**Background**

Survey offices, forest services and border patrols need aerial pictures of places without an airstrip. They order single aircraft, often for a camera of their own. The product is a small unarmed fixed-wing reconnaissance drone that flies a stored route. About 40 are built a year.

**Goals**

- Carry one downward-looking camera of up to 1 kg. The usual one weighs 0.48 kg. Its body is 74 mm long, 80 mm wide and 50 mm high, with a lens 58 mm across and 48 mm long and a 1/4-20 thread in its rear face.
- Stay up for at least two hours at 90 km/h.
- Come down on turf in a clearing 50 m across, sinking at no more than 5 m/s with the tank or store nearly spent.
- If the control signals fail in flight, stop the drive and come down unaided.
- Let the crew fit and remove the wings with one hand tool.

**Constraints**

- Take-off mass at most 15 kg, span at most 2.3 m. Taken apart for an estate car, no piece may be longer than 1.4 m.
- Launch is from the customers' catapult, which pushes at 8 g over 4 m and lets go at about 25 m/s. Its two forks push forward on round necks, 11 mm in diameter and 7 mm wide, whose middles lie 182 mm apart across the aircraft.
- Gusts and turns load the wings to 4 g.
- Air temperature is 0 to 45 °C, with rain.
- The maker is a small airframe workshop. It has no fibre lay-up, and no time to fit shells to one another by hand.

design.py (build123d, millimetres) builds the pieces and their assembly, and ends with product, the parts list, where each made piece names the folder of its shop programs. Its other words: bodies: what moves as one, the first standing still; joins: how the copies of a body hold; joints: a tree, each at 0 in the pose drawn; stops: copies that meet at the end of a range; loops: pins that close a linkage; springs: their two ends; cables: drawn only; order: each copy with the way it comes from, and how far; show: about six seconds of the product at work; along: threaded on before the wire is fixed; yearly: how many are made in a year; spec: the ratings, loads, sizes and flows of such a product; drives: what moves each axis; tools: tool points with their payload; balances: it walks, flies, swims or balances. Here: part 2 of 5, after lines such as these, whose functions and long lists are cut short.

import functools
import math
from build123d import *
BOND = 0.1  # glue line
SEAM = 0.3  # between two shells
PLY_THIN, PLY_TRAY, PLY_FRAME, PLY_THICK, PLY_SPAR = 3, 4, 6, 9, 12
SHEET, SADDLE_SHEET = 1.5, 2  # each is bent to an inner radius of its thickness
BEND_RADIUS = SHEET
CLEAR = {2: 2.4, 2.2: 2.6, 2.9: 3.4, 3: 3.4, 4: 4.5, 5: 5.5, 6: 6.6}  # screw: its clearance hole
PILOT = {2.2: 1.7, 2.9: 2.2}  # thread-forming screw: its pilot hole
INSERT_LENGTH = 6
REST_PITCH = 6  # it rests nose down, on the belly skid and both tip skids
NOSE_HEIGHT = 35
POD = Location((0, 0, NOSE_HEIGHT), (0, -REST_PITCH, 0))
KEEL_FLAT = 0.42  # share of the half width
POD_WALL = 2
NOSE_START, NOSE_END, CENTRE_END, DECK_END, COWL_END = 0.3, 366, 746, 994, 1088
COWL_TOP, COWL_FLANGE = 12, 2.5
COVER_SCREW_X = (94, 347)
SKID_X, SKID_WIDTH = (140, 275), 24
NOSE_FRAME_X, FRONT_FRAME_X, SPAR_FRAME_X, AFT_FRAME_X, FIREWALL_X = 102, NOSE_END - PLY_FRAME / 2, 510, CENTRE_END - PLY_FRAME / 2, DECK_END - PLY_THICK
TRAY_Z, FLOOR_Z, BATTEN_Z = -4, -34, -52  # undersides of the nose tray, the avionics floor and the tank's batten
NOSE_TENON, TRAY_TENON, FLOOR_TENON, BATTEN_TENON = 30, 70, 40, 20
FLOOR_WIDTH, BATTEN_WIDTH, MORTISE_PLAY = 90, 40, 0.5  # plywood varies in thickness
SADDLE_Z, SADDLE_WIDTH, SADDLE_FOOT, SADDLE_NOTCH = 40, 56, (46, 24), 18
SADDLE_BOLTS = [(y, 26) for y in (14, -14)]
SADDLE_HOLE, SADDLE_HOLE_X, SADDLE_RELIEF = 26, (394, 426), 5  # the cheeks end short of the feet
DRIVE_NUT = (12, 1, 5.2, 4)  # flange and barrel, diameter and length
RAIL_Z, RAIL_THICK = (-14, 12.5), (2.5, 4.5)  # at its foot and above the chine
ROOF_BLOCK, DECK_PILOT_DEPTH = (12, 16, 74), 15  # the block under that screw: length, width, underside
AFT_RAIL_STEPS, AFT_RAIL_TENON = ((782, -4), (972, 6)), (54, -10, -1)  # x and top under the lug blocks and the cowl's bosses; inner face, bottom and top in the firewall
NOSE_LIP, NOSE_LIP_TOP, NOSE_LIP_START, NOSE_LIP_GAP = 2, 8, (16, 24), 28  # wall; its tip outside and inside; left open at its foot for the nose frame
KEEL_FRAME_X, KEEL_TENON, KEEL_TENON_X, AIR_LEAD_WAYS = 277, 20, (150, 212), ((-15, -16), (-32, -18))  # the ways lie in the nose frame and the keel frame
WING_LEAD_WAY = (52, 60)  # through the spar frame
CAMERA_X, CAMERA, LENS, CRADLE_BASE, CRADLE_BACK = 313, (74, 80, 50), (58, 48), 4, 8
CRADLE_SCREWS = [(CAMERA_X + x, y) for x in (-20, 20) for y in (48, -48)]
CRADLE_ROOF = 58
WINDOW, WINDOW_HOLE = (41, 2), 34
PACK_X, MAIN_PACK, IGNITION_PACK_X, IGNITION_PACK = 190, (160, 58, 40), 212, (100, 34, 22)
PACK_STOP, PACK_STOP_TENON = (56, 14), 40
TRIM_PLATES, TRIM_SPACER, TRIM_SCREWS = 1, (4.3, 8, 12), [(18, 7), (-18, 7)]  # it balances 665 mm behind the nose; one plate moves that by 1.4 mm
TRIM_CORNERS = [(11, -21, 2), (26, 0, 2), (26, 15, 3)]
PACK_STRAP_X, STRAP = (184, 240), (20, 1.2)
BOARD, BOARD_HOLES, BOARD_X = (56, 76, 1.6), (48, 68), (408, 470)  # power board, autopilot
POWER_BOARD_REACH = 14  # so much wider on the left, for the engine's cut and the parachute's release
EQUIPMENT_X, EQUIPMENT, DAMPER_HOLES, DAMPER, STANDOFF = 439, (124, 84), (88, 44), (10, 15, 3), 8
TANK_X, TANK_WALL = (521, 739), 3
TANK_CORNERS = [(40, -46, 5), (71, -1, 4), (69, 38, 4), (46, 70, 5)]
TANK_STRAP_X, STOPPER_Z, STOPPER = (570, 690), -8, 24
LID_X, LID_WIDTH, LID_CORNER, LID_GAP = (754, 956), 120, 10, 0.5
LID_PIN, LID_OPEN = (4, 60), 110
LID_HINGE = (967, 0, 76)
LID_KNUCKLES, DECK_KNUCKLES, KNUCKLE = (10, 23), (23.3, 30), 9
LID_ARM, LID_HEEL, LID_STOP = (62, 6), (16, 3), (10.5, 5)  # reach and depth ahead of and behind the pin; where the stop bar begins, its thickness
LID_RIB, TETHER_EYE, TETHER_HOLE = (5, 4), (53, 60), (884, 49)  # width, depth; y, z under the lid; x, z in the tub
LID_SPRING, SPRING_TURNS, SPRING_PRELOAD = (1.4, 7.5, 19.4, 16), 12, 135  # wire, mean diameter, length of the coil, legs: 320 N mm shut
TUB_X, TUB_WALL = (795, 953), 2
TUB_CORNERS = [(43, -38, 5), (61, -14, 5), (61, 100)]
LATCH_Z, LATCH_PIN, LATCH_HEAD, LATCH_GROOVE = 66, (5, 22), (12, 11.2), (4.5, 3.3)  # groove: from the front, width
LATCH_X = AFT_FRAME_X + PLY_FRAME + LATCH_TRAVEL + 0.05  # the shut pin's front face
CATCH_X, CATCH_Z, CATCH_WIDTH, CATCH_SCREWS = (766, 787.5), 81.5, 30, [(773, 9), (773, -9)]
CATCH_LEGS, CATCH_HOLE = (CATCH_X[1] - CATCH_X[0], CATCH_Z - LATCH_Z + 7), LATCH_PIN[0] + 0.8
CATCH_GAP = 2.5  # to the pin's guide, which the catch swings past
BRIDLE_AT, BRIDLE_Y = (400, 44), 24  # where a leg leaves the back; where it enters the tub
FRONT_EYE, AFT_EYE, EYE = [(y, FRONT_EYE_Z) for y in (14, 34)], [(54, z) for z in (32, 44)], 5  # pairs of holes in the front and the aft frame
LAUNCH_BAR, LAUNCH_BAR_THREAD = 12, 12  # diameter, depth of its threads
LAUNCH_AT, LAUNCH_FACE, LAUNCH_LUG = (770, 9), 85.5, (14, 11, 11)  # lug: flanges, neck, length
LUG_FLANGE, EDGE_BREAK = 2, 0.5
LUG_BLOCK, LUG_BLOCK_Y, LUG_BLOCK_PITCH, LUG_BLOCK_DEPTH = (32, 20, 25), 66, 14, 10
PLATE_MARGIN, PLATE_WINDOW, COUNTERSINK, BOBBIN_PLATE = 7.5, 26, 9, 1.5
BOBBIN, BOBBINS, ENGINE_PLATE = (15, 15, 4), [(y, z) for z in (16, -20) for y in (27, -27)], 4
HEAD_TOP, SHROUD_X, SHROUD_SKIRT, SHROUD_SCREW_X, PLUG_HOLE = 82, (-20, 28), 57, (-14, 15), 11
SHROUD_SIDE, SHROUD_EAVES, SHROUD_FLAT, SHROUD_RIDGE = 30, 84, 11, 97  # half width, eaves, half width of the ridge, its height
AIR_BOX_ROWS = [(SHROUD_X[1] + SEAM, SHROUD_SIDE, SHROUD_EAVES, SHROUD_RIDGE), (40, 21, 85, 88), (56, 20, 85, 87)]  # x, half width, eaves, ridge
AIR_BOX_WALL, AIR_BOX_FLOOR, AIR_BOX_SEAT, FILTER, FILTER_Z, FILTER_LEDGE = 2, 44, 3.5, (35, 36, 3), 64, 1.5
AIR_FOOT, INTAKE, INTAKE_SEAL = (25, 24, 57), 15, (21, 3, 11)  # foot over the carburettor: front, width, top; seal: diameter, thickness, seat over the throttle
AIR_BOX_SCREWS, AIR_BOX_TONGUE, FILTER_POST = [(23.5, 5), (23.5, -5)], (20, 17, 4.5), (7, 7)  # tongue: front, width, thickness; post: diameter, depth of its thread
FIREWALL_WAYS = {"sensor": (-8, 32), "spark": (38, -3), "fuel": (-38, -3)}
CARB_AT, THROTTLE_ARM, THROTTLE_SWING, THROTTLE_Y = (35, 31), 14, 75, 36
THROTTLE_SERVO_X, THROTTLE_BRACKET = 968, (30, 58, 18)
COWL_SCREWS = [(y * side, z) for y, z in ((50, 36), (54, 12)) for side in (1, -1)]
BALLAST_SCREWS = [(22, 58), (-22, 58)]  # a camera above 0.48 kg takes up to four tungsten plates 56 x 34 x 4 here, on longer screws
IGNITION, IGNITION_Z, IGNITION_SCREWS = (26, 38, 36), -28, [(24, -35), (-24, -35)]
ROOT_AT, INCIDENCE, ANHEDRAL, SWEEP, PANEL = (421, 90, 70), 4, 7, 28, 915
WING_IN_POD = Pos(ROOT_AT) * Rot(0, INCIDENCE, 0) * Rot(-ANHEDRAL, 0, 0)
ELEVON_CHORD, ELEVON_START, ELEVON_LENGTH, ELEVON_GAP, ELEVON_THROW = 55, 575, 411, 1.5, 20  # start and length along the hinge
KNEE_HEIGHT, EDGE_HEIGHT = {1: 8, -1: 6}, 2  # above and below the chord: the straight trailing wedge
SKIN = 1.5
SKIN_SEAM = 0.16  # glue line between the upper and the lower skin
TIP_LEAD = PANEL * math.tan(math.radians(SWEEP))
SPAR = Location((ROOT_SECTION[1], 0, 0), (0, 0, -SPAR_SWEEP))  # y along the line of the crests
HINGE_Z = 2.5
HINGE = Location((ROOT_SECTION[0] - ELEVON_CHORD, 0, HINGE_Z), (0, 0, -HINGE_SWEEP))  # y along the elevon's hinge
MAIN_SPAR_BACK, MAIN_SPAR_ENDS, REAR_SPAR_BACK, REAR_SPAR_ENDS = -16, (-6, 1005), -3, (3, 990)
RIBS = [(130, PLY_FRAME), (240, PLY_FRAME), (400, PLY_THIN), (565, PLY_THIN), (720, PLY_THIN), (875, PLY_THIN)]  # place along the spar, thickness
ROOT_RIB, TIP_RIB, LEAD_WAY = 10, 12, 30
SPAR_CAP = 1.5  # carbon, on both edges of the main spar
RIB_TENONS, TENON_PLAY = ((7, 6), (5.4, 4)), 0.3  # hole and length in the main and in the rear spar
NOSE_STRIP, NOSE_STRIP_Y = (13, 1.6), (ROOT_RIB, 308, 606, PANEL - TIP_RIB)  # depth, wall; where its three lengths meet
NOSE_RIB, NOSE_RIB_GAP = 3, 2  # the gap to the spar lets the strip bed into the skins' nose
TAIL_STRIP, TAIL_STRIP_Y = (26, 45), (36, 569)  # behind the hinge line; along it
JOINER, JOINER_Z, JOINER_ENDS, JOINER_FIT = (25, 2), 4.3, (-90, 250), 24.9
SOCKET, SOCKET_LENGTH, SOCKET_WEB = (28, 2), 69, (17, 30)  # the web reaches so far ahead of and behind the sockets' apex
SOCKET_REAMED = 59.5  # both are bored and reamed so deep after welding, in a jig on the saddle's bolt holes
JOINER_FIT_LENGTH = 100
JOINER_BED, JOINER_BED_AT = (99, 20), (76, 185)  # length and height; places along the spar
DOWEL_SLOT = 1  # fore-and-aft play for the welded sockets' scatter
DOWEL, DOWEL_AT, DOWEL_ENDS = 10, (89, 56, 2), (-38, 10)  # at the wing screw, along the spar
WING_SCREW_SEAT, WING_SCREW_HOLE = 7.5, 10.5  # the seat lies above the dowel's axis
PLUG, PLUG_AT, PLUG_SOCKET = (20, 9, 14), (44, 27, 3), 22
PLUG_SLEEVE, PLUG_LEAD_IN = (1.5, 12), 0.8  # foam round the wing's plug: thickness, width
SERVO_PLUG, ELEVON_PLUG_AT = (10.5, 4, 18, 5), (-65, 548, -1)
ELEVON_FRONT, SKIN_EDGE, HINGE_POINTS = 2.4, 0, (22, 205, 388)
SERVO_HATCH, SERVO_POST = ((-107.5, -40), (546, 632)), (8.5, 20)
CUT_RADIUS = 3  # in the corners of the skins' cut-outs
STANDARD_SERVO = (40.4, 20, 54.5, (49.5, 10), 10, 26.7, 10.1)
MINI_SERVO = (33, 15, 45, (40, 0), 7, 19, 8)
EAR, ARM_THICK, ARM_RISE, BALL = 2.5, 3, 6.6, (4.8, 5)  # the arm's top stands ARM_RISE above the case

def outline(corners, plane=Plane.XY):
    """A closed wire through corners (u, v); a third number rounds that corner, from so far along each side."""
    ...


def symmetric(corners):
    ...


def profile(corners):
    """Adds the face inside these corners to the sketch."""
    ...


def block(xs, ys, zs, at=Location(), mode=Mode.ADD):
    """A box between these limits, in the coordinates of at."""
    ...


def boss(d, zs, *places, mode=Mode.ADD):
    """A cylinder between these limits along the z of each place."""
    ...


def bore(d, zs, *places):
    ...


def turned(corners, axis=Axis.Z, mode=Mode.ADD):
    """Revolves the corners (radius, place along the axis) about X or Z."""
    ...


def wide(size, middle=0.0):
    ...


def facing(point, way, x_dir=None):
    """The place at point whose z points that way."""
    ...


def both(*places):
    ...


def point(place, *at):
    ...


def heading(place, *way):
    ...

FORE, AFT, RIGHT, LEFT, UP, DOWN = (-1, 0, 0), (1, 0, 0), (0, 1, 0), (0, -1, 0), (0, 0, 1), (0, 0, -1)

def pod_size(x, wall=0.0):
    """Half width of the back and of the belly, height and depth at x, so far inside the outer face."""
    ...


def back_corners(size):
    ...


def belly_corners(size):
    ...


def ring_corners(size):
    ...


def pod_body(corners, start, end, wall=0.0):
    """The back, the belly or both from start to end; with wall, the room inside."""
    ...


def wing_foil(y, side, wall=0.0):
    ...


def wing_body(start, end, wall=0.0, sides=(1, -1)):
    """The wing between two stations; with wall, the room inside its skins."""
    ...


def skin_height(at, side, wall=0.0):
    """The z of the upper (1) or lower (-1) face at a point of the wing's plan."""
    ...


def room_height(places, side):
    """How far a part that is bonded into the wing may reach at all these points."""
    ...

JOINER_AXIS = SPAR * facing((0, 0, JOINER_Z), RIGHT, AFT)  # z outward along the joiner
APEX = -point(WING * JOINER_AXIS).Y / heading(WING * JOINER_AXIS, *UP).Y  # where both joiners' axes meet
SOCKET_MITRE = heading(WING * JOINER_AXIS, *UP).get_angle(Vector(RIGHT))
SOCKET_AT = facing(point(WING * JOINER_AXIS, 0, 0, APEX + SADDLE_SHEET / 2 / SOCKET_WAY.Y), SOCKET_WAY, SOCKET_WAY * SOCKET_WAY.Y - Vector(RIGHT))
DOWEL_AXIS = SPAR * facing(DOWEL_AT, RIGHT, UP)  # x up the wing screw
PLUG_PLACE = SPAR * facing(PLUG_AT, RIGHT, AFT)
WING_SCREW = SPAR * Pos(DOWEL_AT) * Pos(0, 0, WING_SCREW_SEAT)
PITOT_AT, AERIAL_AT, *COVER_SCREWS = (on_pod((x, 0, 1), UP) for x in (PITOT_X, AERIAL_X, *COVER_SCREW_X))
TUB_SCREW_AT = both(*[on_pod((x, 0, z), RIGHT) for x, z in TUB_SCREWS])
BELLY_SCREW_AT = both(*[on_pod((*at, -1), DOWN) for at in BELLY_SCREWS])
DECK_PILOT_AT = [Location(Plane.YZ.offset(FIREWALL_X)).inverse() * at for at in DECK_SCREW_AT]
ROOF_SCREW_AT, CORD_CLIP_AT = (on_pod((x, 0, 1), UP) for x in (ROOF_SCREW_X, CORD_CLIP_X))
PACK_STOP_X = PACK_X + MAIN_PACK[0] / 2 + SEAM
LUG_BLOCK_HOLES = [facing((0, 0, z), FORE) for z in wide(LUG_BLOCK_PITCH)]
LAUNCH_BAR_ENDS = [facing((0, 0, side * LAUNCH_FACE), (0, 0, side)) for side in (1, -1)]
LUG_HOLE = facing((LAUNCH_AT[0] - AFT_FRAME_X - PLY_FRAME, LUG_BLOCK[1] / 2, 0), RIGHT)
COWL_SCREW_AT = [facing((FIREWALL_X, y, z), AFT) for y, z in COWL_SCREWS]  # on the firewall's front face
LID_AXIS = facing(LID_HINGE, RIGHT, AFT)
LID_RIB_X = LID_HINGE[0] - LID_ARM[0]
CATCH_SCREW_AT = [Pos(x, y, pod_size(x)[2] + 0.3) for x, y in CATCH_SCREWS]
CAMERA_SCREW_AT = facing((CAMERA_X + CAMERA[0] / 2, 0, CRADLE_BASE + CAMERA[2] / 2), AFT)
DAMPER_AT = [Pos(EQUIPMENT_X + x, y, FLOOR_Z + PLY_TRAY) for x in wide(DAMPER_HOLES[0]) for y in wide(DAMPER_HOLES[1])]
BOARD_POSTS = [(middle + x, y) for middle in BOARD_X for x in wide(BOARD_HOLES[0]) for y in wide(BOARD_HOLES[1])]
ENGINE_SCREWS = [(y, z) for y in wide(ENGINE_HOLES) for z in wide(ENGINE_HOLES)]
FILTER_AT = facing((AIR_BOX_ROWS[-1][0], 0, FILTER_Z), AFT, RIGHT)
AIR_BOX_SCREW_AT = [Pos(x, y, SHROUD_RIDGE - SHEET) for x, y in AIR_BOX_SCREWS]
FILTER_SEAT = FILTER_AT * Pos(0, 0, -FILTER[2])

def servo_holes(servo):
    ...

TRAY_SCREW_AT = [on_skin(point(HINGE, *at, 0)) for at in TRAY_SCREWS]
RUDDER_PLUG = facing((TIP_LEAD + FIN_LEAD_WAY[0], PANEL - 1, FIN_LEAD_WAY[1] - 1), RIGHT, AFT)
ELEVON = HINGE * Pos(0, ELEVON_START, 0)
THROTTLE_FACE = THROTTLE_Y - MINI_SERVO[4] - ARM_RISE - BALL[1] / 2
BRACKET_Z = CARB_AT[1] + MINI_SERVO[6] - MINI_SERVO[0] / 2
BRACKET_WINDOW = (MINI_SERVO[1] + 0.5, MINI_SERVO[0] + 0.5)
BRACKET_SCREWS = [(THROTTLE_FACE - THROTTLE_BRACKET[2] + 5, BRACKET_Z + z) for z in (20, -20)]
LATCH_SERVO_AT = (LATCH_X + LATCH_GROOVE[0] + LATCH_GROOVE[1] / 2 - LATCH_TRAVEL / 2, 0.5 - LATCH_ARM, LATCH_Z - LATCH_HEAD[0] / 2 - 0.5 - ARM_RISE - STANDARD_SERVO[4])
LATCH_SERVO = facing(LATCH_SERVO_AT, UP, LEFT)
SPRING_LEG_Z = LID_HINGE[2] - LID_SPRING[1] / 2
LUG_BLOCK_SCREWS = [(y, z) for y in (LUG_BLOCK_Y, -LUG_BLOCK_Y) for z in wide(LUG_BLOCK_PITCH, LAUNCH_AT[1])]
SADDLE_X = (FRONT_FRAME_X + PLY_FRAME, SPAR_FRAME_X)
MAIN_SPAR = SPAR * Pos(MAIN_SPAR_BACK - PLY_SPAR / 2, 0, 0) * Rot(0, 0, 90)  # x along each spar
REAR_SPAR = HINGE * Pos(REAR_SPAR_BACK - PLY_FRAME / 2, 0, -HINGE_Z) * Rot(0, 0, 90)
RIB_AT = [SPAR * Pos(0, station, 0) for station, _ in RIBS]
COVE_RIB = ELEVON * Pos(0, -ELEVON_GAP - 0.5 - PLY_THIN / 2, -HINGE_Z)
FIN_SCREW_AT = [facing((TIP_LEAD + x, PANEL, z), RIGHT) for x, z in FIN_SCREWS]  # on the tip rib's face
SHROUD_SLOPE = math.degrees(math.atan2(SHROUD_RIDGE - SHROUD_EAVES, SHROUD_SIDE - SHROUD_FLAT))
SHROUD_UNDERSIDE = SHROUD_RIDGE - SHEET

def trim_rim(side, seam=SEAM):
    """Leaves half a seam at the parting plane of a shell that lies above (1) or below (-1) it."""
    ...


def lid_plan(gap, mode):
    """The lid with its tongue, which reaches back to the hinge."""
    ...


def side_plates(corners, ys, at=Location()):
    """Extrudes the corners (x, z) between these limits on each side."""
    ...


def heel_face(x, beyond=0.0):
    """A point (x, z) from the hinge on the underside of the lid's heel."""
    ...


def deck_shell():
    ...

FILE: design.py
def make_lid():
    x, _, z = LID_HINGE
    (reach, depth), (eye_y, eye_z) = LID_ARM, TETHER_EYE
    with BuildPart() as rib:  # it joins both arms and the tether's eye
        add(pod_body(back_corners, *wide(LID_RIB[0], LID_RIB_X), POD_WALL / 2))
        add(pod_body(back_corners, *wide(LID_RIB[0] + 4, LID_RIB_X), POD_WALL + LID_RIB[1]), mode=Mode.SUBTRACT)
        block((0, DECK_END), wide(2 * eye_y + 6), (eye_z - 5, 100), mode=Mode.INTERSECT)
    with BuildPart() as lid:
        deck_shell()
        lid_plan(0, Mode.INTERSECT)
        add(rib.part)
        boss(8, wide(LID_RIB[0] + 1), facing((LID_RIB_X, eye_y, eye_z), AFT))
        bore(3, wide(LID_RIB[0] + 2), facing((LID_RIB_X, eye_y, eye_z), AFT))
        side_plates([heel_face(0), heel_face(LID_HEEL[0]), (LID_HEEL[0], 0), (0, 1), (-KNUCKLE, 0.6), (-reach, 2), (-reach, -3), (-reach / 3, -depth)], LID_KNUCKLES, Pos(LID_HINGE))
        boss(KNUCKLE, LID_KNUCKLES, *both(LID_AXIS))
        bore(LID_PIN[0] + 0.3, (-30, 30), LID_AXIS)
        block((x - LID_SPRING[3], x - KNUCKLE / 2 - 1.5), (0, LID_KNUCKLES[0] + 1), (SPRING_LEG_Z + LID_SPRING[0] / 2, z + 0.5))  # the spring's seat
        block((CATCH_X[0], CATCH_X[1] - 3), wide(CATCH_WIDTH), (CATCH_Z, CATCH_Z + 2.5))  # level pad for the catch
        boss(7.5, (-2, 0), *CATCH_SCREW_AT)
        bore(CLEAR[3], (-8, 1), *CATCH_SCREW_AT)
        for y in (BRIDLE_Y, -BRIDLE_Y):  # the bridle's slots
            block((LID_X[0] - 1, LID_X[0] + 6), (0.75 * y, 2 * y), (50, 100), mode=Mode.SUBTRACT)
    return lid.part


def make_tub():  # holds the parachute, carries its latch, and ties the aft deck to the belly
    shelf_z, guide_x = LATCH_SERVO_AT[2] + EAR, (LATCH_X + LATCH_HEAD[1] + 0.05, CATCH_X[1] - SHEET - CATCH_GAP)
    with BuildPart() as tub:
        with BuildSketch(Plane.YZ.offset(TUB_X[0])):
            profile(symmetric(TUB_CORNERS))
        extrude(amount=TUB_X[1] - TUB_X[0])
        for place, depth in zip(BELLY_SCREW_AT, (14, 11.5) * 2):
            boss(10, (-depth, -POD_WALL), place)
        with BuildSketch(Plane.YZ.offset(TUB_X[0] + TUB_WALL)):
            profile(symmetric(TUB_CORNERS))
            offset(amount=-TUB_WALL)
        extrude(amount=TUB_X[1] - TUB_X[0] - 2 * TUB_WALL, mode=Mode.SUBTRACT)
        for place in TUB_SCREW_AT:
            boss(8, (-POD_WALL, TUB_CORNERS[1][0] - 1 - abs(place.position.Y)), place)
        add(pod_body(ring_corners, TUB_X[0] - 2, TUB_X[1] + 12, POD_WALL + BOND), mode=Mode.INTERSECT)
        bore(PILOT[2.9], (-12, 0), *TUB_SCREW_AT)
        bore(PILOT[2.9], (-10.5, 0), *BELLY_SCREW_AT)
        block((TUB_X[1] - 4, TUB_X[1] + 1), wide(2 * DECK_KNUCKLES[1] + 4), (LID_HINGE[2] - LID_ARM[1] - 1, 100), mode=Mode.SUBTRACT)
        bore(3, wide(10), facing((TETHER_HOLE[0], TUB_CORNERS[1][0], TETHER_HOLE[1]), RIGHT))
        for y in (BRIDLE_Y, -BRIDLE_Y):
            block((TUB_X[0] - 1, TUB_X[0] + 4), wide(10, y), (70, 100), mode=Mode.SUBTRACT)
        block((LATCH_SERVO_AT[0] - 9, TUB_X[0]), (-34, 28), (shelf_z, shelf_z + 7))
        for y in (-34, 25):
            with BuildSketch(Plane.XZ.offset(-y)):
                profile([(LATCH_SERVO_AT[0] + 12, shelf_z), (TUB_X[0], shelf_z - 24), (TUB_X[0], shelf_z)])
            extrude(amount=-3)
        length, width, *_, output = STANDARD_SERVO
        block((output - length - 0.3, output + 0.3), wide(width + 0.4), (0, 12), LATCH_SERVO, Mode.SUBTRACT)
        side_plates([(guide_x[0], shelf_z), (guide_x[1], shelf_z), (guide_x[1], LATCH_Z + 4), (guide_x[1] - 2, LATCH_Z + 6), (guide_x[0], LATCH_Z + 6)], (0, 7))  # the pin's guide
        bore(LATCH_PIN[0] + 0.4, (-1, 20), facing((guide_x[0], 0, LATCH_Z), AFT))
        bore(PILOT[2.9], (0, 12), *[LATCH_SERVO * Pos(*at) for at in servo_holes(STANDARD_SERVO)])
    return tub.part


def make_cowl():
    with BuildPart() as cowl:
        add(pod_body(ring_corners, DECK_END, COWL_END))
        add(pod_body(ring_corners, DECK_END + COWL_FLANGE, COWL_END + 2, POD_WALL), mode=Mode.SUBTRACT)
        block((DECK_END + COWL_FLANGE - 0.1, COWL_END + 1), (-90, 90), (COWL_TOP, 100), mode=Mode.SUBTRACT)
        with BuildSketch(Plane.YZ.offset(DECK_END - 1)):  # leaves a flange round the engine's mount
            profile(symmetric([(26, -44, 6), (43, -18, 6), (43, 44), (90, 44), (90, 100)]))
        extrude(amount=COWL_FLANGE + 2, mode=Mode.SUBTRACT)
        bore(CLEAR[3], (0, 14), *COWL_SCREW_AT)
    return cowl.part


def make_belly_skid():
    sole = lambda x: -(NOSE_HEIGHT + x * math.sin(math.radians(REST_PITCH))) / math.cos(math.radians(REST_PITCH))
    (a, b), keel = SKID_X, lambda x: -pod_size(x)[3]
    with BuildPart() as skid:
        with BuildSketch(Plane.XZ):
            profile([(a, keel(a) + 1), (a, keel(a) - 1.5), (a + 35, sole(a + 35), 10), (b - 20, sole(b - 20), 8), (b, keel(b) - 1.5), (b, keel(a) + 1)])
        extrude(amount=SKID_WIDTH / 2, both=True)
        add(pod_body(belly_corners, a - 5, b + 5, -BOND), mode=Mode.SUBTRACT)
    return skid.part


def make_window():
    with BuildPart() as window:
        boss(WINDOW[0], (0, WINDOW[1]))
    return window.part


# ---------------------------------------------------------------- frames and trays

def frame_sketch(x, thickness):
    """Adds the outline that fits inside the pod from x to x + thickness."""
    profile(symmetric(ring_corners([min(pair) for pair in zip(pod_size(x, POD_WALL + BOND), pod_size(x + thickness, POD_WALL + BOND))])))


def holes(d, places):
    with Locations(*places):
        Circle(d / 2, mode=Mode.SUBTRACT)


def windows(size, places, radius=6):
    with Locations(*places):
        RectangleRounded(*size, radius, mode=Mode.SUBTRACT)


def mortise(width, z, thickness):
    with Locations((0, z - BOND)):
        Rectangle(width + 2 * BOND, thickness + MORTISE_PLAY, align=(Align.CENTER, Align.MIN), mode=Mode.SUBTRACT)


def notches(inner, low, high):
    """Cuts into both edges of a frame."""
    for side in (1, -1):
        add(Face(outline([(side * y, z) for y, z in ((inner, low), (90, low), (90, high), (inner, high))])), mode=Mode.SUBTRACT)


def bridle_eyes(pair):
    holes(EYE, [(side * y, z) for side in (1, -1) for y, z in pair])


def make_nose_frame():
    with BuildPart() as frame:
        with BuildSketch():
            frame_sketch(NOSE_FRAME_X, PLY_TRAY)
            mortise(NOSE_TENON, TRAY_Z, PLY_TRAY)
            holes(8, AIR_LEAD_WAYS[:1])
            holes(DRIVE_NUT[2], TRIM_SCREWS)
            notches(pod_size(NOSE_FRAME_X, POD_WALL + BOND + NOSE_LIP)[1] - 0.5, TRAY_Z + PLY_TRAY, NOSE_LIP_TOP + BOND)
        extrude(amount=PLY_TRAY)
    return frame.part


def make_front_frame():
    with BuildPart() as frame:
        with BuildSketch():
            frame_sketch(FRONT_FRAME_X, PLY_FRAME)
            mortise(TRAY_TENON, TRAY_Z, PLY_TRAY)
            mortise(FLOOR_TENON, FLOOR_Z, PLY_TRAY)
            windows((24, 36), [(50, 28), (-50, 28)])
            windows((76, 12), [(0, -17)], 5)
            bridle_eyes(FRONT_EYE)
            holes(CLEAR[5], SADDLE_BOLTS)
        extrude(amount=PLY_FRAME)
    return frame.part


def make_spar_frame():
    with BuildPart() as frame:
        with BuildSketch():
            frame_sketch(SPAR_FRAME_X, PLY_FRAME)
            mortise(FLOOR_TENON, FLOOR_Z, PLY_TRAY)
            mortise(BATTEN_TENON, BATTEN_Z, PLY_FRAME)
            windows((76, 32), [(0, 70)], 10)
            windows((24, 36), [(52, 26), (-52, 26)])
            windows((76, 26), [(0, -8)])
            low, high = RAIL_Z[0] - BOND, RAIL_Z[1] + BOND
            for side in (1, -1):  # the rails' notches
                add(Face(outline([(side * y, z) for y, z in ((90, high), (72, high), (72, 0), (63, low), (90, low))])), mode=Mode.SUBTRACT)
            holes(10, [(side * WING_LEAD_WAY[0], WING_LEAD_WAY[1]) for side in (1, -1)])
            holes(CLEAR[5], SADDLE_BOLTS)
        extrude(amount=PLY_FRAME)
    return frame.part


def make_aft_frame():
    with BuildPart() as frame:
        with BuildSketch():
            frame_sketch(AFT_FRAME_X, PLY_FRAME)
            mortise(BATTEN_TENON, BATTEN_Z, PLY_FRAME)
            windows((24, 22), [(24, 66), (-24, 66)])
            windows((84, 72), [(0, 4)], 16)
            holes(CLEAR[4], LUG_BLOCK_SCREWS)
            bridle_eyes(AFT_EYE)
        extrude(amount=PLY_FRAME)
    return frame.part


def make_firewall():
    with BuildPart() as firewall:
        with BuildSketch():
            frame_sketch(FIREWALL_X, PLY_THICK)
            holes(DRIVE_NUT[2], BOBBINS + BALLAST_SCREWS)
            holes(CLEAR[3], COWL_SCREWS)
            holes(PILOT[2.9], BRACKET_SCREWS + IGNITION_SCREWS)
            windows((11, 14), [(THROTTLE_Y, CARB_AT[1] + THROTTLE_ARM - 1.5)], 4)  # throttle rod
            holes(10, FIREWALL_WAYS.values())
            notches(AFT_RAIL_TENON[0] - BOND, AFT_RAIL_TENON[1] - BOND, AFT_RAIL_TENON[2] + BOND)
        extrude(amount=PLY_THICK)
        bore(PILOT[2.9], (-DECK_PILOT_DEPTH, 0), *DECK_PILOT_AT)
    return firewall.part


def plank(start, end, edge, tenons, frames):
    """Adds a tray between two frames: edge lists (x, half width), and a tenon goes through each frame."""
    half = [(start - frames[0], tenons[0] / 2), (start, tenons[0] / 2), *edge, (end, tenons[1] / 2), (end + frames[1], tenons[1] / 2)]
    profile([*half, *[(x, -y) for x, y in reversed(half)]])


def make_nose_tray():  # its edges lie on the nose lip
    start, end = NOSE_FRAME_X + PLY_TRAY, FRONT_FRAME_X
    sizes = [(x, pod_size(x, POD_WALL + NOSE_LIP + 2 * BOND)) for x in (start + (end - start) * k / 12 for k in range(13))]
    edge = [(x, w * (1 + (1 - KEEL_FLAT) * TRAY_Z / keel)) for x, (_, w, _, keel) in sizes]
    with BuildPart() as tray:
        with BuildSketch():
            plank(start, end, edge, (NOSE_TENON, TRAY_TENON), (PLY_TRAY, PLY_FRAME))
            holes(LENS[0] + 6, [(CAMERA_X, 0)])
            holes(DRIVE_NUT[2], CRADLE_SCREWS)
            with Locations((PACK_STOP_X + PLY_TRAY / 2, 0)):
                Rectangle(PLY_TRAY + 2 * BOND, PACK_STOP_TENON + 2 * BOND, mode=Mode.SUBTRACT)
            with Locations(*[(x, 0) for x in KEEL_TENON_X]):
                Rectangle(KEEL_TENON + 2 * BOND, PLY_THICK + MORTISE_PLAY, mode=Mode.SUBTRACT)
            windows((STRAP[0] + 2, 4), [(x, y) for x in PACK_STRAP_X for y in wide(MAIN_PACK[1] + 2)], 1.5)
        extrude(amount=PLY_TRAY)
    return tray.part


def make_keel():  # stands over the belly skid, and takes its blow into the tray and two frames
    start, end, top = NOSE_FRAME_X + PLY_TRAY + BOND, KEEL_FRAME_X - BOND, TRAY_Z - BOND
    sole = [(x, -pod_size(x, POD_WALL + BOND)[3]) for x in (start + (end - start) * k / 12 for k in range(13))]
    with BuildPart() as keel:
        with BuildSketch(Plane.XZ):
            profile([*sole, (end, top), (start, top)])
            with Locations(*[(x, top) for x in KEEL_TENON_X]):
                Rectangle(KEEL_TENON, 2 * PLY_TRAY)
            with Locations(*[(x, top) for x in PACK_STRAP_X]):
                Rectangle(STRAP[0] + 4, 6, mode=Mode.SUBTRACT)
        extrude(amount=PLY_THICK / 2, both=True)
    return keel.part


def make_keel_frame():  # keeps the belly from the lens
    with BuildPart() as frame:
        with BuildSketch():
            frame_sketch(KEEL_FRAME_X, PLY_FRAME)
            with Locations((0, TRAY_Z - BOND)):
                Rectangle(200, 200, align=(Align.CENTER, Align.MIN), mode=Mode.SUBTRACT)
            holes(8, AIR_LEAD_WAYS[1:])
        extrude(amount=PLY_FRAME)
    return frame.part


def make_pack_stop():  # takes the main pack's weight on the catapult
    (width, height), top = PACK_STOP, TRAY_Z + PLY_TRAY + BOND
    with BuildPart() as stop:
        with BuildSketch():
            profile(symmetric([(PACK_STOP_TENON / 2, TRAY_Z), (PACK_STOP_TENON / 2, top), (width / 2, top), (width / 2, height, 3)]))
        extrude(amount=PLY_TRAY)
    return stop.part


def make_avionics_floor():
    start, end = FRONT_FRAME_X + PLY_FRAME, SPAR_FRAME_X
    with BuildPart() as floor:
        with BuildSketch():
            plank(start, end, [(start, FLOOR_WIDTH / 2), (end, FLOOR_WIDTH / 2)], (FLOOR_TENON, FLOOR_TENON), (PLY_FRAME, PLY_FRAME))
            windows((60, 56), [(EQUIPMENT_X, 0)], 10)
            holes(CLEAR[3], [tuple(place.position)[:2] for place in DAMPER_AT])
        extrude(amount=PLY_TRAY)
    return floor.part


def make_tank_batten():
    start, end = SPAR_FRAME_X + PLY_FRAME, AFT_FRAME_X
    with BuildPart() as batten:
        with BuildSketch():
            plank(start, end, [(start, BATTEN_WIDTH / 2), (end, BATTEN_WIDTH / 2)], (BATTEN_TENON, BATTEN_TENON), (PLY_FRAME, PLY_FRAME))
        extrude(amount=PLY_FRAME)
    return batten.part


def make_equipment_tray():
    with BuildPart() as tray:
        with BuildSketch():
            RectangleRounded(*EQUIPMENT, 5)
            windows((60, 44), [(0, 0)])
            with GridLocations(*DAMPER_HOLES, 2, 2):
                Circle(CLEAR[3] / 2, mode=Mode.SUBTRACT)
            holes(4.2, [(x - EQUIPMENT_X, y) for x, y in BOARD_POSTS])
        extrude(amount=SHEET)
    return tray.part


def bare_board(reach=0.0):
    with BuildPart() as board:
        with BuildSketch():
            with Locations((0, -reach / 2)):
                Rectangle(BOARD[0], BOARD[1] + reach)
            with GridLocations(*BOARD_HOLES, 2, 2):
                Circle(1.6, mode=Mode.SUBTRACT)
        extrude(amount=BOARD[2])
    return board.part


def make_power_board():
    return bare_board(POWER_BOARD_REACH)


def make_autopilot_board():
    return bare_board()


@functools.cache
def make_trim_plate():  # ballast in the nose; a lighter camera takes more plates, on longer screws
    with BuildPart() as plate:
        with BuildSketch():
            profile(symmetric(TRIM_CORNERS))
            holes(CLEAR[4], TRIM_SCREWS)
        extrude(amount=SADDLE_SHEET)
    return plate.part


def make_roof_block():  # ties the centre section's back to the aft frame
    length, width, underside = ROOF_BLOCK
    with BuildPart() as roof:
        block((AFT_FRAME_X - length, AFT_FRAME_X - BOND), wide(width), (underside, 100))
        add(pod_body(back_corners, AFT_FRAME_X - length - 2, AFT_FRAME_X + 2, POD_WALL + BOND), mode=Mode.INTERSECT)
        bore(PILOT[2.9], (-15, 0), ROOF_SCREW_AT)
    return roof.part


def make_nose_block():  # takes the nose cover's front screw
    with BuildPart() as nose:
        block((NOSE_FRAME_X - 16, NOSE_FRAME_X - BOND), (-8, 8), (42, 80))
        add(pod_body(back_corners, NOSE_FRAME_X - 20, NOSE_FRAME_X + 2, POD_WALL + BOND), mode=Mode.INTERSECT)
        bore(4, (-POD_WALL - INSERT_LENGTH - 3, 0), COVER_SCREWS[0])
    return nose.part


def make_cradle():  # carries the camera, the satellite receiver above it, and the nose cover's rear screw
    front, back = wide(CAMERA[0], CAMERA_X)
    post_x, post_top = COVER_SCREW_X[1], COVER_SCREWS[1].position.Z - POD_WALL - BOND
    with BuildPart() as cradle:
        with BuildSketch():
            with Locations((CAMERA_X + CRADLE_BACK / 2, 0)):
                RectangleRounded(CAMERA[0] + CRADLE_BACK, 110, 5)
            with Locations((CAMERA_X - 30, 0)):
                SlotCenterToCenter(60, LENS[0] + 2, mode=Mode.SUBTRACT)
            holes(CLEAR[4], CRADLE_SCREWS)
        extrude(amount=CRADLE_BASE)
        block((back, back + CRADLE_BACK), (-22, 22), (0, CRADLE_ROOF + 3))
        for y in wide(CAMERA[1] + 3.4):  # cheeks that keep the camera from turning
            block((back - 10, back + CRADLE_BACK), wide(3, y), (0, 24))
        block((back, back + 3), wide(CAMERA[1] + 6), (0, 24))
        block((CAMERA_X - 24, back), (-22, 22), (CRADLE_ROOF, CRADLE_ROOF + 3))
        block((post_x - 5, back + CRADLE_BACK), (-1.5, 1.5), (CRADLE_ROOF, post_top - 6))
        boss(10, (CRADLE_ROOF + 1 - post_top, 0), COVER_SCREWS[1] * Pos(0, 0, -POD_WALL - BOND))
        bore(4, (-POD_WALL - INSERT_LENGTH - 3, 0), COVER_SCREWS[1])
        bore(CLEAR[6], (-1, CRADLE_BACK + 1), CAMERA_SCREW_AT)  # for the camera's 1/4-20 tripod thread
        bore(12.5, (4, CRADLE_BACK + 1), CAMERA_SCREW_AT)
    return cradle.part


def tank_body(wall=0.0):
    with BuildPart() as tank:
        with BuildSketch(Plane.YZ.offset(TANK_X[0] + wall)):
            profile(symmetric([(y, z, 2 * cut) for y, z, cut in TANK_CORNERS]))
            if wall:
                offset(amount=-wall)
        extrude(amount=TANK_X[1] - TANK_X[0] - 2 * wall)
        fillet([edge for face in tank.faces().filter_by(Plane.YZ) for edge in face.edges()], 8 - wall)
    return tank.part


def make_tank():
    with BuildPart() as tank:
        add(tank_body())
        add(tank_body(TANK_WALL), mode=Mode.SUBTRACT)
        bore(STOPPER, (-10, 1), facing((TANK_X[1], 0, STOPPER_Z), AFT))
    return tank.part


# ---------------------------------------------------------------- metal fittings

def bent_angle(legs, width):
    """An angle along Y with its outer corner on the origin, and legs toward -x and -z."""
    (a, b), outer = legs, BEND_RADIUS + SHEET
    with BuildSketch(Plane.XZ) as section:
        profile([(0, 0, outer), (-a, 0), (-a, -SHEET), (-SHEET, -SHEET, BEND_RADIUS), (-SHEET, -b), (0, -b)])
    extrude(section.sketch, amount=width / 2, both=True)

def saddle_cheek():
    """Corners (x, z) of a cheek above its bend, and the middle of the notch in which a socket lies."""
    socket = POD.inverse() * SOCKET_AT
    seat = point(socket, 0, 0, (SADDLE_WIDTH / 2 - socket.position.Y) / heading(socket, *UP).Y)
    low, bottom = SADDLE_Z + 2 * SADDLE_SHEET, seat.Z - SOCKET[0] / 2 - 0.35
    a, b = SADDLE_X[0] + SADDLE_RELIEF, SADDLE_X[1] - SADDLE_RELIEF
    return [(a, low), (a, low + 9), (seat.X - 22, bottom + 7), (b, bottom + 7), (b, low)], (seat.X, bottom + SADDLE_NOTCH)


def make_saddle():  # spans two frames and carries the wing sockets
    corners, notch = saddle_cheek()
    (foot_width, foot), outer, half = SADDLE_FOOT, 2 * SADDLE_SHEET, SADDLE_WIDTH / 2
    top, (a, b) = SADDLE_Z + SADDLE_SHEET, SADDLE_X
    with BuildPart() as saddle:
        with BuildSketch(Plane.YZ.offset(corners[0][0])):
            profile(symmetric([(half, SADDLE_Z, outer), (half, top + 3), (half - SADDLE_SHEET, top + 3), (half - SADDLE_SHEET, top, SADDLE_SHEET)]))
        extrude(amount=corners[-1][0] - corners[0][0])
        for y in (half, SADDLE_SHEET - half):
            with BuildSketch(Plane.XZ.offset(-y)):
                profile(corners)
                holes(2 * SADDLE_NOTCH, [notch])
            extrude(amount=SADDLE_SHEET)
        with BuildSketch(Plane.XZ):
            profile([(a, top - foot), (a, top, outer), (b, top, outer), (b, top - foot), (b - SADDLE_SHEET, top - foot), (b - SADDLE_SHEET, SADDLE_Z, SADDLE_SHEET), (a + SADDLE_SHEET, SADDLE_Z, SADDLE_SHEET), (a + SADDLE_SHEET, top - foot)])
        extrude(amount=foot_width / 2, both=True)
        bore(CLEAR[5], (a - 1, b + 1), *[facing((0, y, z), AFT) for y, z in SADDLE_BOLTS])
        bore(SADDLE_HOLE, (SADDLE_Z - 1, top + 1), *[Pos(x, 0) for x in SADDLE_HOLE_X])
    return saddle.part


def make_socket_web():  # stiffens the sockets' mitre, and stands on the saddle
    apex, (ahead, behind), foot = point(WING_IN_POD * JOINER_AXIS, 0, 0, APEX), SOCKET_WEB, SADDLE_Z + SADDLE_SHEET
    top = apex.Z + SOCKET[0] / 2 + 0.1
    with BuildPart() as web:
        with BuildSketch(Plane.XZ):
            profile([(apex.X - ahead, foot), (apex.X + behind, foot), (apex.X + ahead, top, 10), (apex.X - ahead, top, 10)])
        extrude(amount=SADDLE_SHEET / 2, both=True)
    return web.part


def make_wing_socket():  # two are welded into a V on the saddle
    with BuildPart() as socket:
        boss(SOCKET[0], (-15, SOCKET_LENGTH))
        bore(SOCKET[0] - 2 * SOCKET[1], (-16, SOCKET_LENGTH + 1))
        bore(JOINER[0], (SOCKET_LENGTH - SOCKET_REAMED, SOCKET_LENGTH + 1))
        split(bisect_by=Plane(Rot(0, -SOCKET_MITRE, 0)), keep=Keep.TOP)
    return socket.part


def make_lug_block():  # takes the launch bar's push into the aft frame
    length, width, height = LUG_BLOCK
    with BuildPart() as lug:
        block((0, length), wide(width), wide(height))
        bore(4, (-LUG_BLOCK_DEPTH, 0), *LUG_BLOCK_HOLES)
        bore(3.3, (-LUG_BLOCK_DEPTH - 2, 0), *LUG_BLOCK_HOLES)
        bore(LAUNCH_BAR + 0.2, (-width, 0), LUG_HOLE)
    return lug.part


def make_launch_bar():  # carries both lugs, and pins the aft deck
    with BuildPart() as bar:
        boss(LAUNCH_BAR, wide(2 * LAUNCH_FACE))
        bore(6, (-LAUNCH_BAR_THREAD, 0), *LAUNCH_BAR_ENDS)
        bore(5, (-LAUNCH_BAR_THREAD - 3, 0), *LAUNCH_BAR_ENDS)
    return bar.part


def make_launch_lug():  # the catapult's fork pushes on its neck
    (flange, neck, length), hole = LAUNCH_LUG, CLEAR[6] / 2
    with BuildPart() as lug:
        turned([(hole, 0), (flange / 2, 0), (flange / 2, LUG_FLANGE), (neck / 2, LUG_FLANGE), (neck / 2, length - LUG_FLANGE), (flange / 2, length - LUG_FLANGE),
                (flange / 2, length - EDGE_BREAK), (flange / 2 - EDGE_BREAK, length), (hole, length)])
    return lug.part


def make_latch_pin():  # the servo's peg runs in the groove of its head
    (d, length), (head, head_length), (groove, width) = LATCH_PIN, LATCH_HEAD, LATCH_GROOVE
    with BuildPart() as pin:
        turned([(0, 0), (head / 2, 0), (head / 2, groove), (d / 2, groove), (d / 2, groove + width), (head / 2, groove + width), (head / 2, head_length),
                (d / 2, head_length), (d / 2, head_length + length - 1), (d / 2 - 1, head_length + length), (0, head_length + length)])
    return pin.part


def make_lid_catch():
    with BuildPart() as catch:
        bent_angle(CATCH_LEGS, CATCH_WIDTH)
        bore(CLEAR[3], (-3, 1), *[Pos(x - CATCH_X[1], y) for x, y in CATCH_SCREWS])
        bore(CATCH_HOLE, (-3, 1), facing((0, 0, LATCH_Z - CATCH_Z), AFT))
    return catch.part


def make_lid_spring():  # its coil lies round the hinge pin
    wire, mean, length, leg = LID_SPRING
    with BuildPart() as spring:
        boss(mean + wire + 0.1, wide(length + 0.1))
        bore(mean - wire - 0.1, wide(length + 1))
        for side in (1, -1):
            boss(wire, (0, leg), facing((0, mean / 2, -side * (length - wire) / 2), (side, 0, 0)))
    return spring.part


def make_throttle_bracket():  # x = 0 on the firewall, z = 0 under the servo's ears
    reach, height, flange = THROTTLE_BRACKET
    x = THROTTLE_SERVO_X - FIREWALL_X
    with BuildPart() as bracket:
        bent_angle((reach, flange), height)
        block(wide(BRACKET_WINDOW[0], x), wide(BRACKET_WINDOW[1]), (-3, 1), mode=Mode.SUBTRACT)
        bore(PILOT[2.2], (-3, 1), *[Pos(x, y) for y in wide(MINI_SERVO[3][0])])
        bore(CLEAR[2.9], (-3, 1), *[facing((0, z - BRACKET_Z, y - THROTTLE_FACE), AFT) for y, z in BRACKET_SCREWS])
    return bracket.part


def make_engine_plate():  # z = 0 on the bobbins
    (half, top), (_, bottom) = BOBBINS[0], BOBBINS[-1]
    with BuildPart() as plate:
        with BuildSketch():
            with Locations((0, (top + bottom) / 2)):
                RectangleRounded(2 * (half + PLATE_MARGIN), top - bottom + 2 * PLATE_MARGIN, PLATE_MARGIN)
            holes(CLEAR[4], BOBBINS + ENGINE_SCREWS)
            holes(PLATE_WINDOW, [(0, 0)])
        extrude(amount=ENGINE_PLATE)
        with Locations(*[facing((*at, 0), DOWN) for at in ENGINE_SCREWS]):
            CounterSinkHole(CLEAR[4] / 2, COUNTERSINK / 2, ENGINE_PLATE, 90)
    return plate.part


def make_shroud():  # leads the cooling air over the fins; its cut edges are broken by tumbling
    half_tangent = [math.tan(math.radians(angle / 2)) for angle in (90 - SHROUD_SLOPE, SHROUD_SLOPE)]
    outer = [(SHROUD_SIDE, SHROUD_SKIRT), (SHROUD_SIDE, SHROUD_EAVES, 2 * SHEET * half_tangent[0]), (SHROUD_FLAT, SHROUD_RIDGE, 2 * SHEET * half_tangent[1])]
    inner = [(SHROUD_SIDE - SHEET, SHROUD_SKIRT), (SHROUD_SIDE - SHEET, SHROUD_EAVES - SHEET * half_tangent[0], SHEET * half_tangent[0]),
             (SHROUD_FLAT - SHEET * half_tangent[1], SHROUD_RIDGE - SHEET, SHEET * half_tangent[1])]
    with BuildPart() as shroud:
        with BuildSketch(Plane.YZ.offset(SHROUD_X[0])):
            profile(symmetric(outer) + symmetric(inner)[::-1])
        extrude(amount=SHROUD_X[1] - SHROUD_X[0])
        bore(PLUG_HOLE, (90, 100))
        bore(CLEAR[3], (90, 100), *[Pos(x, 0) for x in SHROUD_SCREW_X], *[Pos(*at) for at in AIR_BOX_SCREWS])
    return shroud.part


def air_box_body(wall, rows):
    return Solid.make_loft([outline(symmetric([(w - wall, AIR_BOX_FLOOR - wall), (w - wall, eaves - wall / 2), (SHROUD_FLAT - wall / 4, ridge - wall)]), Plane.YZ.offset(x))
                            for x, w, eaves, ridge in rows], ruled=True)


@functools.cache
def cooling_exit():
    """The room in the air box's hood. The cooling air leaves it on the right and below; the left wall keeps the silencer's heat out."""
    (first, middle, _), (_, width, top), (_, tongue, thick) = AIR_BOX_ROWS, AIR_FOOT, AIR_BOX_TONGUE
    with BuildPart() as room:
        add(air_box_body(AIR_BOX_WALL, [(first[0] - 1, *first[1:]), first, middle]))
        block((first[0] - 1, middle[0]), (0, 35), (AIR_BOX_FLOOR - AIR_BOX_WALL, SHROUD_EAVES - 3))
        block((first[0] - 1, 34), (0, -35), (AIR_BOX_FLOOR - AIR_BOX_WALL, SHROUD_SKIRT + 4))  # clear of the silencer
        block((0, middle[0]), wide(width), (AIR_BOX_FLOOR, top), mode=Mode.SUBTRACT)
        block((0, middle[0]), wide(tongue), (SHROUD_UNDERSIDE - thick, 100), mode=Mode.SUBTRACT)
    return room.part


@functools.cache
def air_box_casting():
    (first, middle, last), wall, (front, width, top), (tip, tongue, thick) = AIR_BOX_ROWS, AIR_BOX_WALL, AIR_FOOT, AIR_BOX_TONGUE
    chamber = middle[0] + wall - last[0]
    with BuildPart() as box:
        add(air_box_body(0, AIR_BOX_ROWS))
        add(cooling_exit(), mode=Mode.SUBTRACT)
        block((front, first[0]), wide(width), (AIR_BOX_FLOOR, top))
        block((tip, first[0]), wide(tongue), (SHROUD_UNDERSIDE - thick, SHROUD_UNDERSIDE))  # tongue under the shroud
        block(wide(FILTER[0] + 0.4), wide(FILTER[1] + 0.4), (-FILTER[2], 1), FILTER_AT, Mode.SUBTRACT)
        block(wide(FILTER[0] - 2 * FILTER_LEDGE), wide(FILTER[1] - 2 * FILTER_LEDGE), (chamber, 0), FILTER_AT, Mode.SUBTRACT)
        block((front + wall, middle[0] + wall), wide(width - 2 * wall), (AIR_BOX_FLOOR + AIR_BOX_SEAT, top - wall), mode=Mode.SUBTRACT)
        boss(FILTER_POST[0], (chamber, -FILTER[2]), FILTER_AT)
    return box.part


def make_air_box():  # cast aluminium, as it stands by cylinder and silencer; its closed chamber sits on the carburettor's mouth, so that all air passes the filter
    with BuildPart() as box:
        add(air_box_casting())
        bore(INTAKE + 0.5, (0, AIR_BOX_FLOOR + AIR_BOX_SEAT), Pos(CARB_AT[0], 0))
        bore(3, (-AIR_BOX_TONGUE[2], 0), *AIR_BOX_SCREW_AT)
        bore(3, (-FILTER_POST[1], 0), FILTER_SEAT)
        bore(2.5, (-FILTER_POST[1] - 1.5, 0), FILTER_SEAT)
    return box.part


def make_air_filter():
    with BuildPart() as pad:
        with BuildSketch():
            Rectangle(*FILTER[:2])
            holes(CLEAR[3], [(0, 0)])
        extrude(amount=FILTER[2])
    return pad.part


# ---------------------------------------------------------------- wing

def elevon_bay():
    with BuildSketch(Plane(ELEVON)) as bay:
        with Locations((SKIN_EDGE + 40, ELEVON_LENGTH / 2)):
            RectangleRounded(80, ELEVON_LENGTH + 2 * ELEVON_GAP, CUT_RADIUS)
    extrude(bay.sketch, amount=30, both=True, mode=Mode.SUBTRACT)


def skin_room(side):
    return wing_body(-20, PANEL + 20, SKIN, (side,))


@functools.cache
def wing_skin(side):
    with BuildPart() as skin:
        add(wing_body(0, PANEL, 0, (side,)))
        trim_rim(side, SKIN_SEAM)
        add(skin_room(side), mode=Mode.SUBTRACT)
        elevon_bay()
        if side > 0:
            bore(WING_SCREW_HOLE, (0, 30), Pos(*tuple(WING_SCREW.position)[:2]))
            bore(CLEAR[2.9], (0, 30), *[Pos(*tuple(place.position)[:2]) for place in TRAY_SCREW_AT])
        else:
            hatch_plan(SEAM, Mode.SUBTRACT)
    return skin.part


def hatch_plan(gap, mode):
    xs, ys = SERVO_HATCH
    with BuildSketch(Plane(HINGE)) as plan:
        with Locations((sum(xs) / 2, sum(ys) / 2)):
            RectangleRounded(xs[1] - xs[0] + 2 * gap, ys[1] - ys[0] + 2 * gap, CUT_RADIUS + gap - SEAM)
    extrude(plan.sketch, amount=30, both=True, mode=mode)


def left_hand(piece):
    with BuildPart() as left:
        add(piece)
        mirror(about=Plane.XZ, mode=Mode.REPLACE)
    return left.part


def make_right_upper_skin():
    return wing_skin(1)


def make_right_lower_skin():
    return wing_skin(-1)


def make_left_upper_skin():
    return left_hand(wing_skin(1))


def make_left_lower_skin():
    return left_hand(wing_skin(-1))


def web_corners(place, thickness, ends, count):
    """Corners (x, z) of a web in the XZ plane of place that reaches from skin to skin."""
    stations = [ends[0] + (ends[1] - ends[0]) * k / count for k in range(count + 1)]
    edge = lambda side: [(x, room_height([point(place, x, y, 0) for y in wide(thickness)], side)) for x in stations]
    return edge(-1), edge(1)[::-1]


def spar_edges(inward):
    """The main spar's lower and upper edge, so far inside the room between the skins."""
    lower, upper = web_corners(MAIN_SPAR, PLY_SPAR, MAIN_SPAR_ENDS, 4)
    return [(x, z + inward) for x, z in lower], [(x, z - inward) for x, z in upper]


def spar_middle(station):
    return sum(room_height([point(MAIN_SPAR, station, y, 0) for y in wide(PLY_SPAR)], side) for side in (1, -1)) / 2


def make_main_spar():  # the shear web between two carbon caps; its holes take the ribs' tenons
    lower, upper = spar_edges(SPAR_CAP + BOND)
    with BuildPart() as spar:
        with BuildSketch(Plane.XZ):
            profile(lower + upper)
            holes(RIB_TENONS[0][0], [(station, spar_middle(station)) for station, _ in RIBS])
        extrude(amount=PLY_SPAR / 2, both=True)
    return spar.part


def spar_cap(edge):  # a straight strip, bonded along the lower (0) or upper (1) edge
    with BuildPart() as cap:
        with BuildSketch(Plane.XZ):
            profile(spar_edges(0)[edge] + spar_edges(SPAR_CAP)[edge][::-1])
        extrude(amount=PLY_SPAR / 2, both=True)
    return cap.part


def rear_tenon_at(place):
    """Where the rib at this place crosses the rear spar: x along the spar, and z."""
    local = REAR_SPAR.inverse() * place
    return point(local, -local.position.Y / heading(local, *AFT).Y, 0, 0).X, (KNEE_HEIGHT[1] - KNEE_HEIGHT[-1]) / 2


def tenon(x, z, way, thickness, size):
    """Adds to a rib's end at x a tenon that points that way; its corners fit the spar's round hole."""
    hole, length = size
    with Locations((x + way * (length - 1) / 2, z)):
        Rectangle(length + 1, round(math.sqrt((hole - TENON_PLAY) ** 2 - thickness ** 2), 1))


def make_rear_spar():
    lower, upper = web_corners(REAR_SPAR, PLY_FRAME, REAR_SPAR_ENDS, 1)
    with BuildPart() as spar:
        with BuildSketch(Plane.XZ):
            profile(lower + upper)
            holes(3.2, [(ELEVON_START + y, HINGE_Z) for y in HINGE_POINTS])
            holes(RIB_TENONS[1][0], [rear_tenon_at(place) for place in (*RIB_AT[2:], COVE_RIB)])  # the joiner locates the first two ribs
        extrude(amount=PLY_FRAME / 2, both=True)
    return spar.part


def meets_rear_spar(place, thickness, face):
    """The x at which each side of a rib meets the rear spar's front (1) or rear (-1) face."""
    local = REAR_SPAR.inverse() * place
    return [(face * (PLY_FRAME / 2 + BOND) - point(local, 0, y, 0).Y) / heading(local, *AFT).Y for y in wide(thickness)]


def rib_middle(k, x):
    return x, sum(room_height([point(RIB_AT[k], x, 0, 0)], side) for side in (1, -1)) / 2


def rib_ways(k):
    """Where the leads of the elevon's and of the rudder's servo pass a rib."""
    return rib_middle(k, LEAD_WAY), rib_middle(k, (LEAD_WAY + min(meets_rear_spar(RIB_AT[k], RIBS[k][1], 1))) / 2)


def wing_rib(k):  # from the main spar to the rear spar
    place, thickness = RIB_AT[k], RIBS[k][1]
    end = min(meets_rear_spar(place, thickness, 1))
    lower, upper = web_corners(place, thickness, (MAIN_SPAR_BACK + BOND, end), 8)
    with BuildPart() as rib:
        with BuildSketch(Plane.XZ):
            with BuildLine():
                for edge in (lower, upper):
                    for i in range(0, 8, 2):
                        ThreePointArc(*edge[i:i + 3])
                Line(lower[-1], upper[0])
                Line(upper[-1], lower[0])
            make_face()
            tenon(MAIN_SPAR_BACK + BOND, spar_middle(RIBS[k][0]), -1, thickness, RIB_TENONS[0])
            for d, at in zip((12, 9), rib_ways(k)):
                holes(d, [at])
            if RIBS[k][0] < JOINER_ENDS[1]:
                holes(JOINER[0] + 2 * BOND, [(0, JOINER_Z)])
            else:
                holes(14, [rib_middle(k, 0)])
                tenon(end, rear_tenon_at(place)[1], 1, thickness, RIB_TENONS[1])
        extrude(amount=thickness / 2, both=True)
    return rib.part


def make_rib_a():
    return wing_rib(0)


def make_rib_b():
    return wing_rib(1)


def make_rib_c():
    return wing_rib(2)


def make_rib_d():
    return wing_rib(3)


def make_rib_e():
    return wing_rib(4)


def make_rib_f():
    return wing_rib(5)


def make_cove_rib():  # closes the wing beside the elevon
    start = max(meets_rear_spar(COVE_RIB, PLY_THIN, -1))
    lower, upper = web_corners(COVE_RIB, PLY_THIN, (start, start + 46), 1)
    with BuildPart() as rib:
        with BuildSketch(Plane.XZ):
            profile(lower + upper)
            tenon(start, rear_tenon_at(COVE_RIB)[1], -1, PLY_THIN, RIB_TENONS[1])
        extrude(amount=PLY_THIN / 2, both=True)
    return rib.part


def nose_body(start, end, wall):
    """The room in the wing ahead of its crests."""
    def wire(y):
        curves = [Edge.make_bezier(*[(x, y, z) for x, z in wing_foil(y, side, wall)[0]]) for side in (1, -1)]
        return Wire([*curves, Edge.make_line(*[curve @ 1 for curve in curves])])
    return Solid.make_loft([wire(start), wire(end)], ruled=True)


@functools.cache
def nose_strip(k):  # both skins lap on it at the leading edge, and its two ribs keep their section
    (depth, wall), (start, end) = NOSE_STRIP, NOSE_STRIP_Y[k:k + 2]
    with BuildPart() as room:
        add(nose_body(start - 2, end + 2, SKIN + BOND + wall))
        block((depth, 120), (-50, 1100), (-30, 30), Rot(0, 0, -SWEEP))
        for station, _ in RIBS[2 * k:2 * k + 2]:
            block((-120, MAIN_SPAR_BACK - PLY_SPAR - NOSE_RIB_GAP), wide(NOSE_RIB, station), (-31, 31), SPAR, Mode.SUBTRACT)
    with BuildPart() as strip:
        add(nose_body(start + BOND, end - BOND, SKIN + BOND))
        add(room.part, mode=Mode.SUBTRACT)
    return strip.part


def make_right_nose_strip_a():
    return nose_strip(0)


def make_right_nose_strip_b():
    return nose_strip(1)


def make_right_nose_strip_c():
    return nose_strip(2)


def make_left_nose_strip_a():
    return left_hand(nose_strip(0))


def make_left_nose_strip_b():
    return left_hand(nose_strip(1))


def make_left_nose_strip_c():
    return left_hand(nose_strip(2))


def tail_strip_section():
    """Corners (x, z) from the hinge line, on the chord plane."""
    face = lambda x, side: (x, round(skin_height(point(HINGE, x, TAIL_STRIP_Y[1], 0), side, SKIN + BOND), 2))
    return [face(TAIL_STRIP[0], -1), face(TAIL_STRIP[1], -1), face(TAIL_STRIP[1], 1), face(TAIL_STRIP[0], 1)]


def make_tail_strip():  # trailing-edge stock; both skins lap on it inboard of the elevon
    with BuildPart() as strip:
        with BuildSketch(Plane.XZ):
            profile(tail_strip_section())
        extrude(amount=(TAIL_STRIP_Y[1] - TAIL_STRIP_Y[0]) / 2, both=True)
    return strip.part


def socket_seat(place):
    """The pocket in which the socket of a servo's lead is bonded."""
    width, thick, length, _ = SERVO_PLUG
    block(wide(width + 2 * BOND), wide(thick + 2 * BOND), (-length, 2), place, Mode.SUBTRACT)


def spar_pockets():
    for place, thickness, ends in ((MAIN_SPAR, PLY_SPAR, MAIN_SPAR_ENDS), (REAR_SPAR, PLY_FRAME, REAR_SPAR_ENDS)):
        block((ends[0] - BOND, ends[1] + BOND), wide(thickness + 2 * BOND), (-30, 30), place, Mode.SUBTRACT)


@functools.cache
def make_right_root_rib():
    pocket = [size + 2 * PLUG_SLEEVE[0] for size in PLUG[:2]]
    with BuildPart() as rib:
        add(wing_body(0, ROOT_RIB, SKIN + BOND))
        with BuildSketch(Plane.XZ.offset(-3)):
            for x, z, length, height in ((34, 3, 34, 14), (161, 2, 18, 13)):
                with Locations((x, z)):
                    SlotOverall(length, height)
        extrude(amount=-ROOT_RIB, mode=Mode.SUBTRACT)
        boss(JOINER[0] + 6, (8, 24), JOINER_AXIS)
        block(wide(pocket[0] + 4), wide(pocket[1] + 4), (1, PLUG[2]), PLUG_PLACE)
        block((-7, 7), (-8.5, 8.5), (-9, DOWEL_ENDS[1] + 2), DOWEL_AXIS)
        block((0, 300), (-10, 0), (-30, 30), mode=Mode.SUBTRACT)
        spar_pockets()
        bore(JOINER[0] + 2 * BOND, (-20, 30), JOINER_AXIS)
        block(wide(pocket[0]), wide(pocket[1]), (-20, 20), PLUG_PLACE, Mode.SUBTRACT)
        with BuildSketch(Plane(DOWEL_AXIS).offset(DOWEL_ENDS[1] + 0.5)):
            SlotCenterToCenter(DOWEL_SLOT, DOWEL + 0.2, rotation=90)
        extrude(amount=-40, mode=Mode.SUBTRACT)
        boss(12, (-2, 0), WING_SCREW)
        bore(WING_SCREW_HOLE, (0, 10), WING_SCREW)
        with BuildSketch(Plane(WING_SCREW)):
            SlotCenterToCenter(DOWEL_SLOT, CLEAR[5])
        extrude(amount=-WING_SCREW_SEAT, mode=Mode.SUBTRACT)
    return rib.part


def make_left_root_rib():
    return left_hand(make_right_root_rib())


@functools.cache
def make_right_tip_rib():
    with BuildPart() as rib:
        add(wing_body(PANEL - 3 * TIP_RIB, PANEL, SKIN + BOND))
        with BuildSketch() as plan:  # it widens behind the rear spar, up to the elevon
            corner = point(ELEVON, REAR_SPAR_BACK - 1, ELEVON_LENGTH + ELEVON_GAP + 0.5, 0)
            tail = corner + heading(ELEVON, 70, 0, 0)
            profile([(TIP_LEAD - 20, PANEL - TIP_RIB), (corner.X - 3, PANEL - TIP_RIB), (corner.X, corner.Y), (tail.X, tail.Y), (tail.X + 40, PANEL + 1), (TIP_LEAD - 20, PANEL + 1)])
        extrude(plan.sketch, amount=20, both=True, mode=Mode.INTERSECT)
        spar_pockets()
        bore(5, (-INSERT_LENGTH - 3, 0), *FIN_SCREW_AT)
        socket_seat(RUDDER_PLUG)
    return rib.part


def make_left_tip_rib():
    return left_hand(make_right_tip_rib())


def make_joiner():  # bonded into the wing; its turned end slides into the pod's socket
    (d, wall), length = JOINER, JOINER_ENDS[1] - JOINER_ENDS[0]
    with BuildPart() as joiner:
        turned([(d / 2 - wall, 0), (d / 2 - EDGE_BREAK, 0), (JOINER_FIT / 2, 2), (JOINER_FIT / 2, JOINER_FIT_LENGTH), (d / 2, JOINER_FIT_LENGTH), (d / 2, length), (d / 2 - wall, length)])
    return joiner.part


def make_joiner_bed():  # passes the spar's load to the joiner
    length, height = JOINER_BED
    with BuildPart() as bed:
        block((MAIN_SPAR_BACK + BOND, -9), wide(height), wide(length))
        bore(JOINER[0] + 2 * BOND, wide(length + 1))
    return bed.part
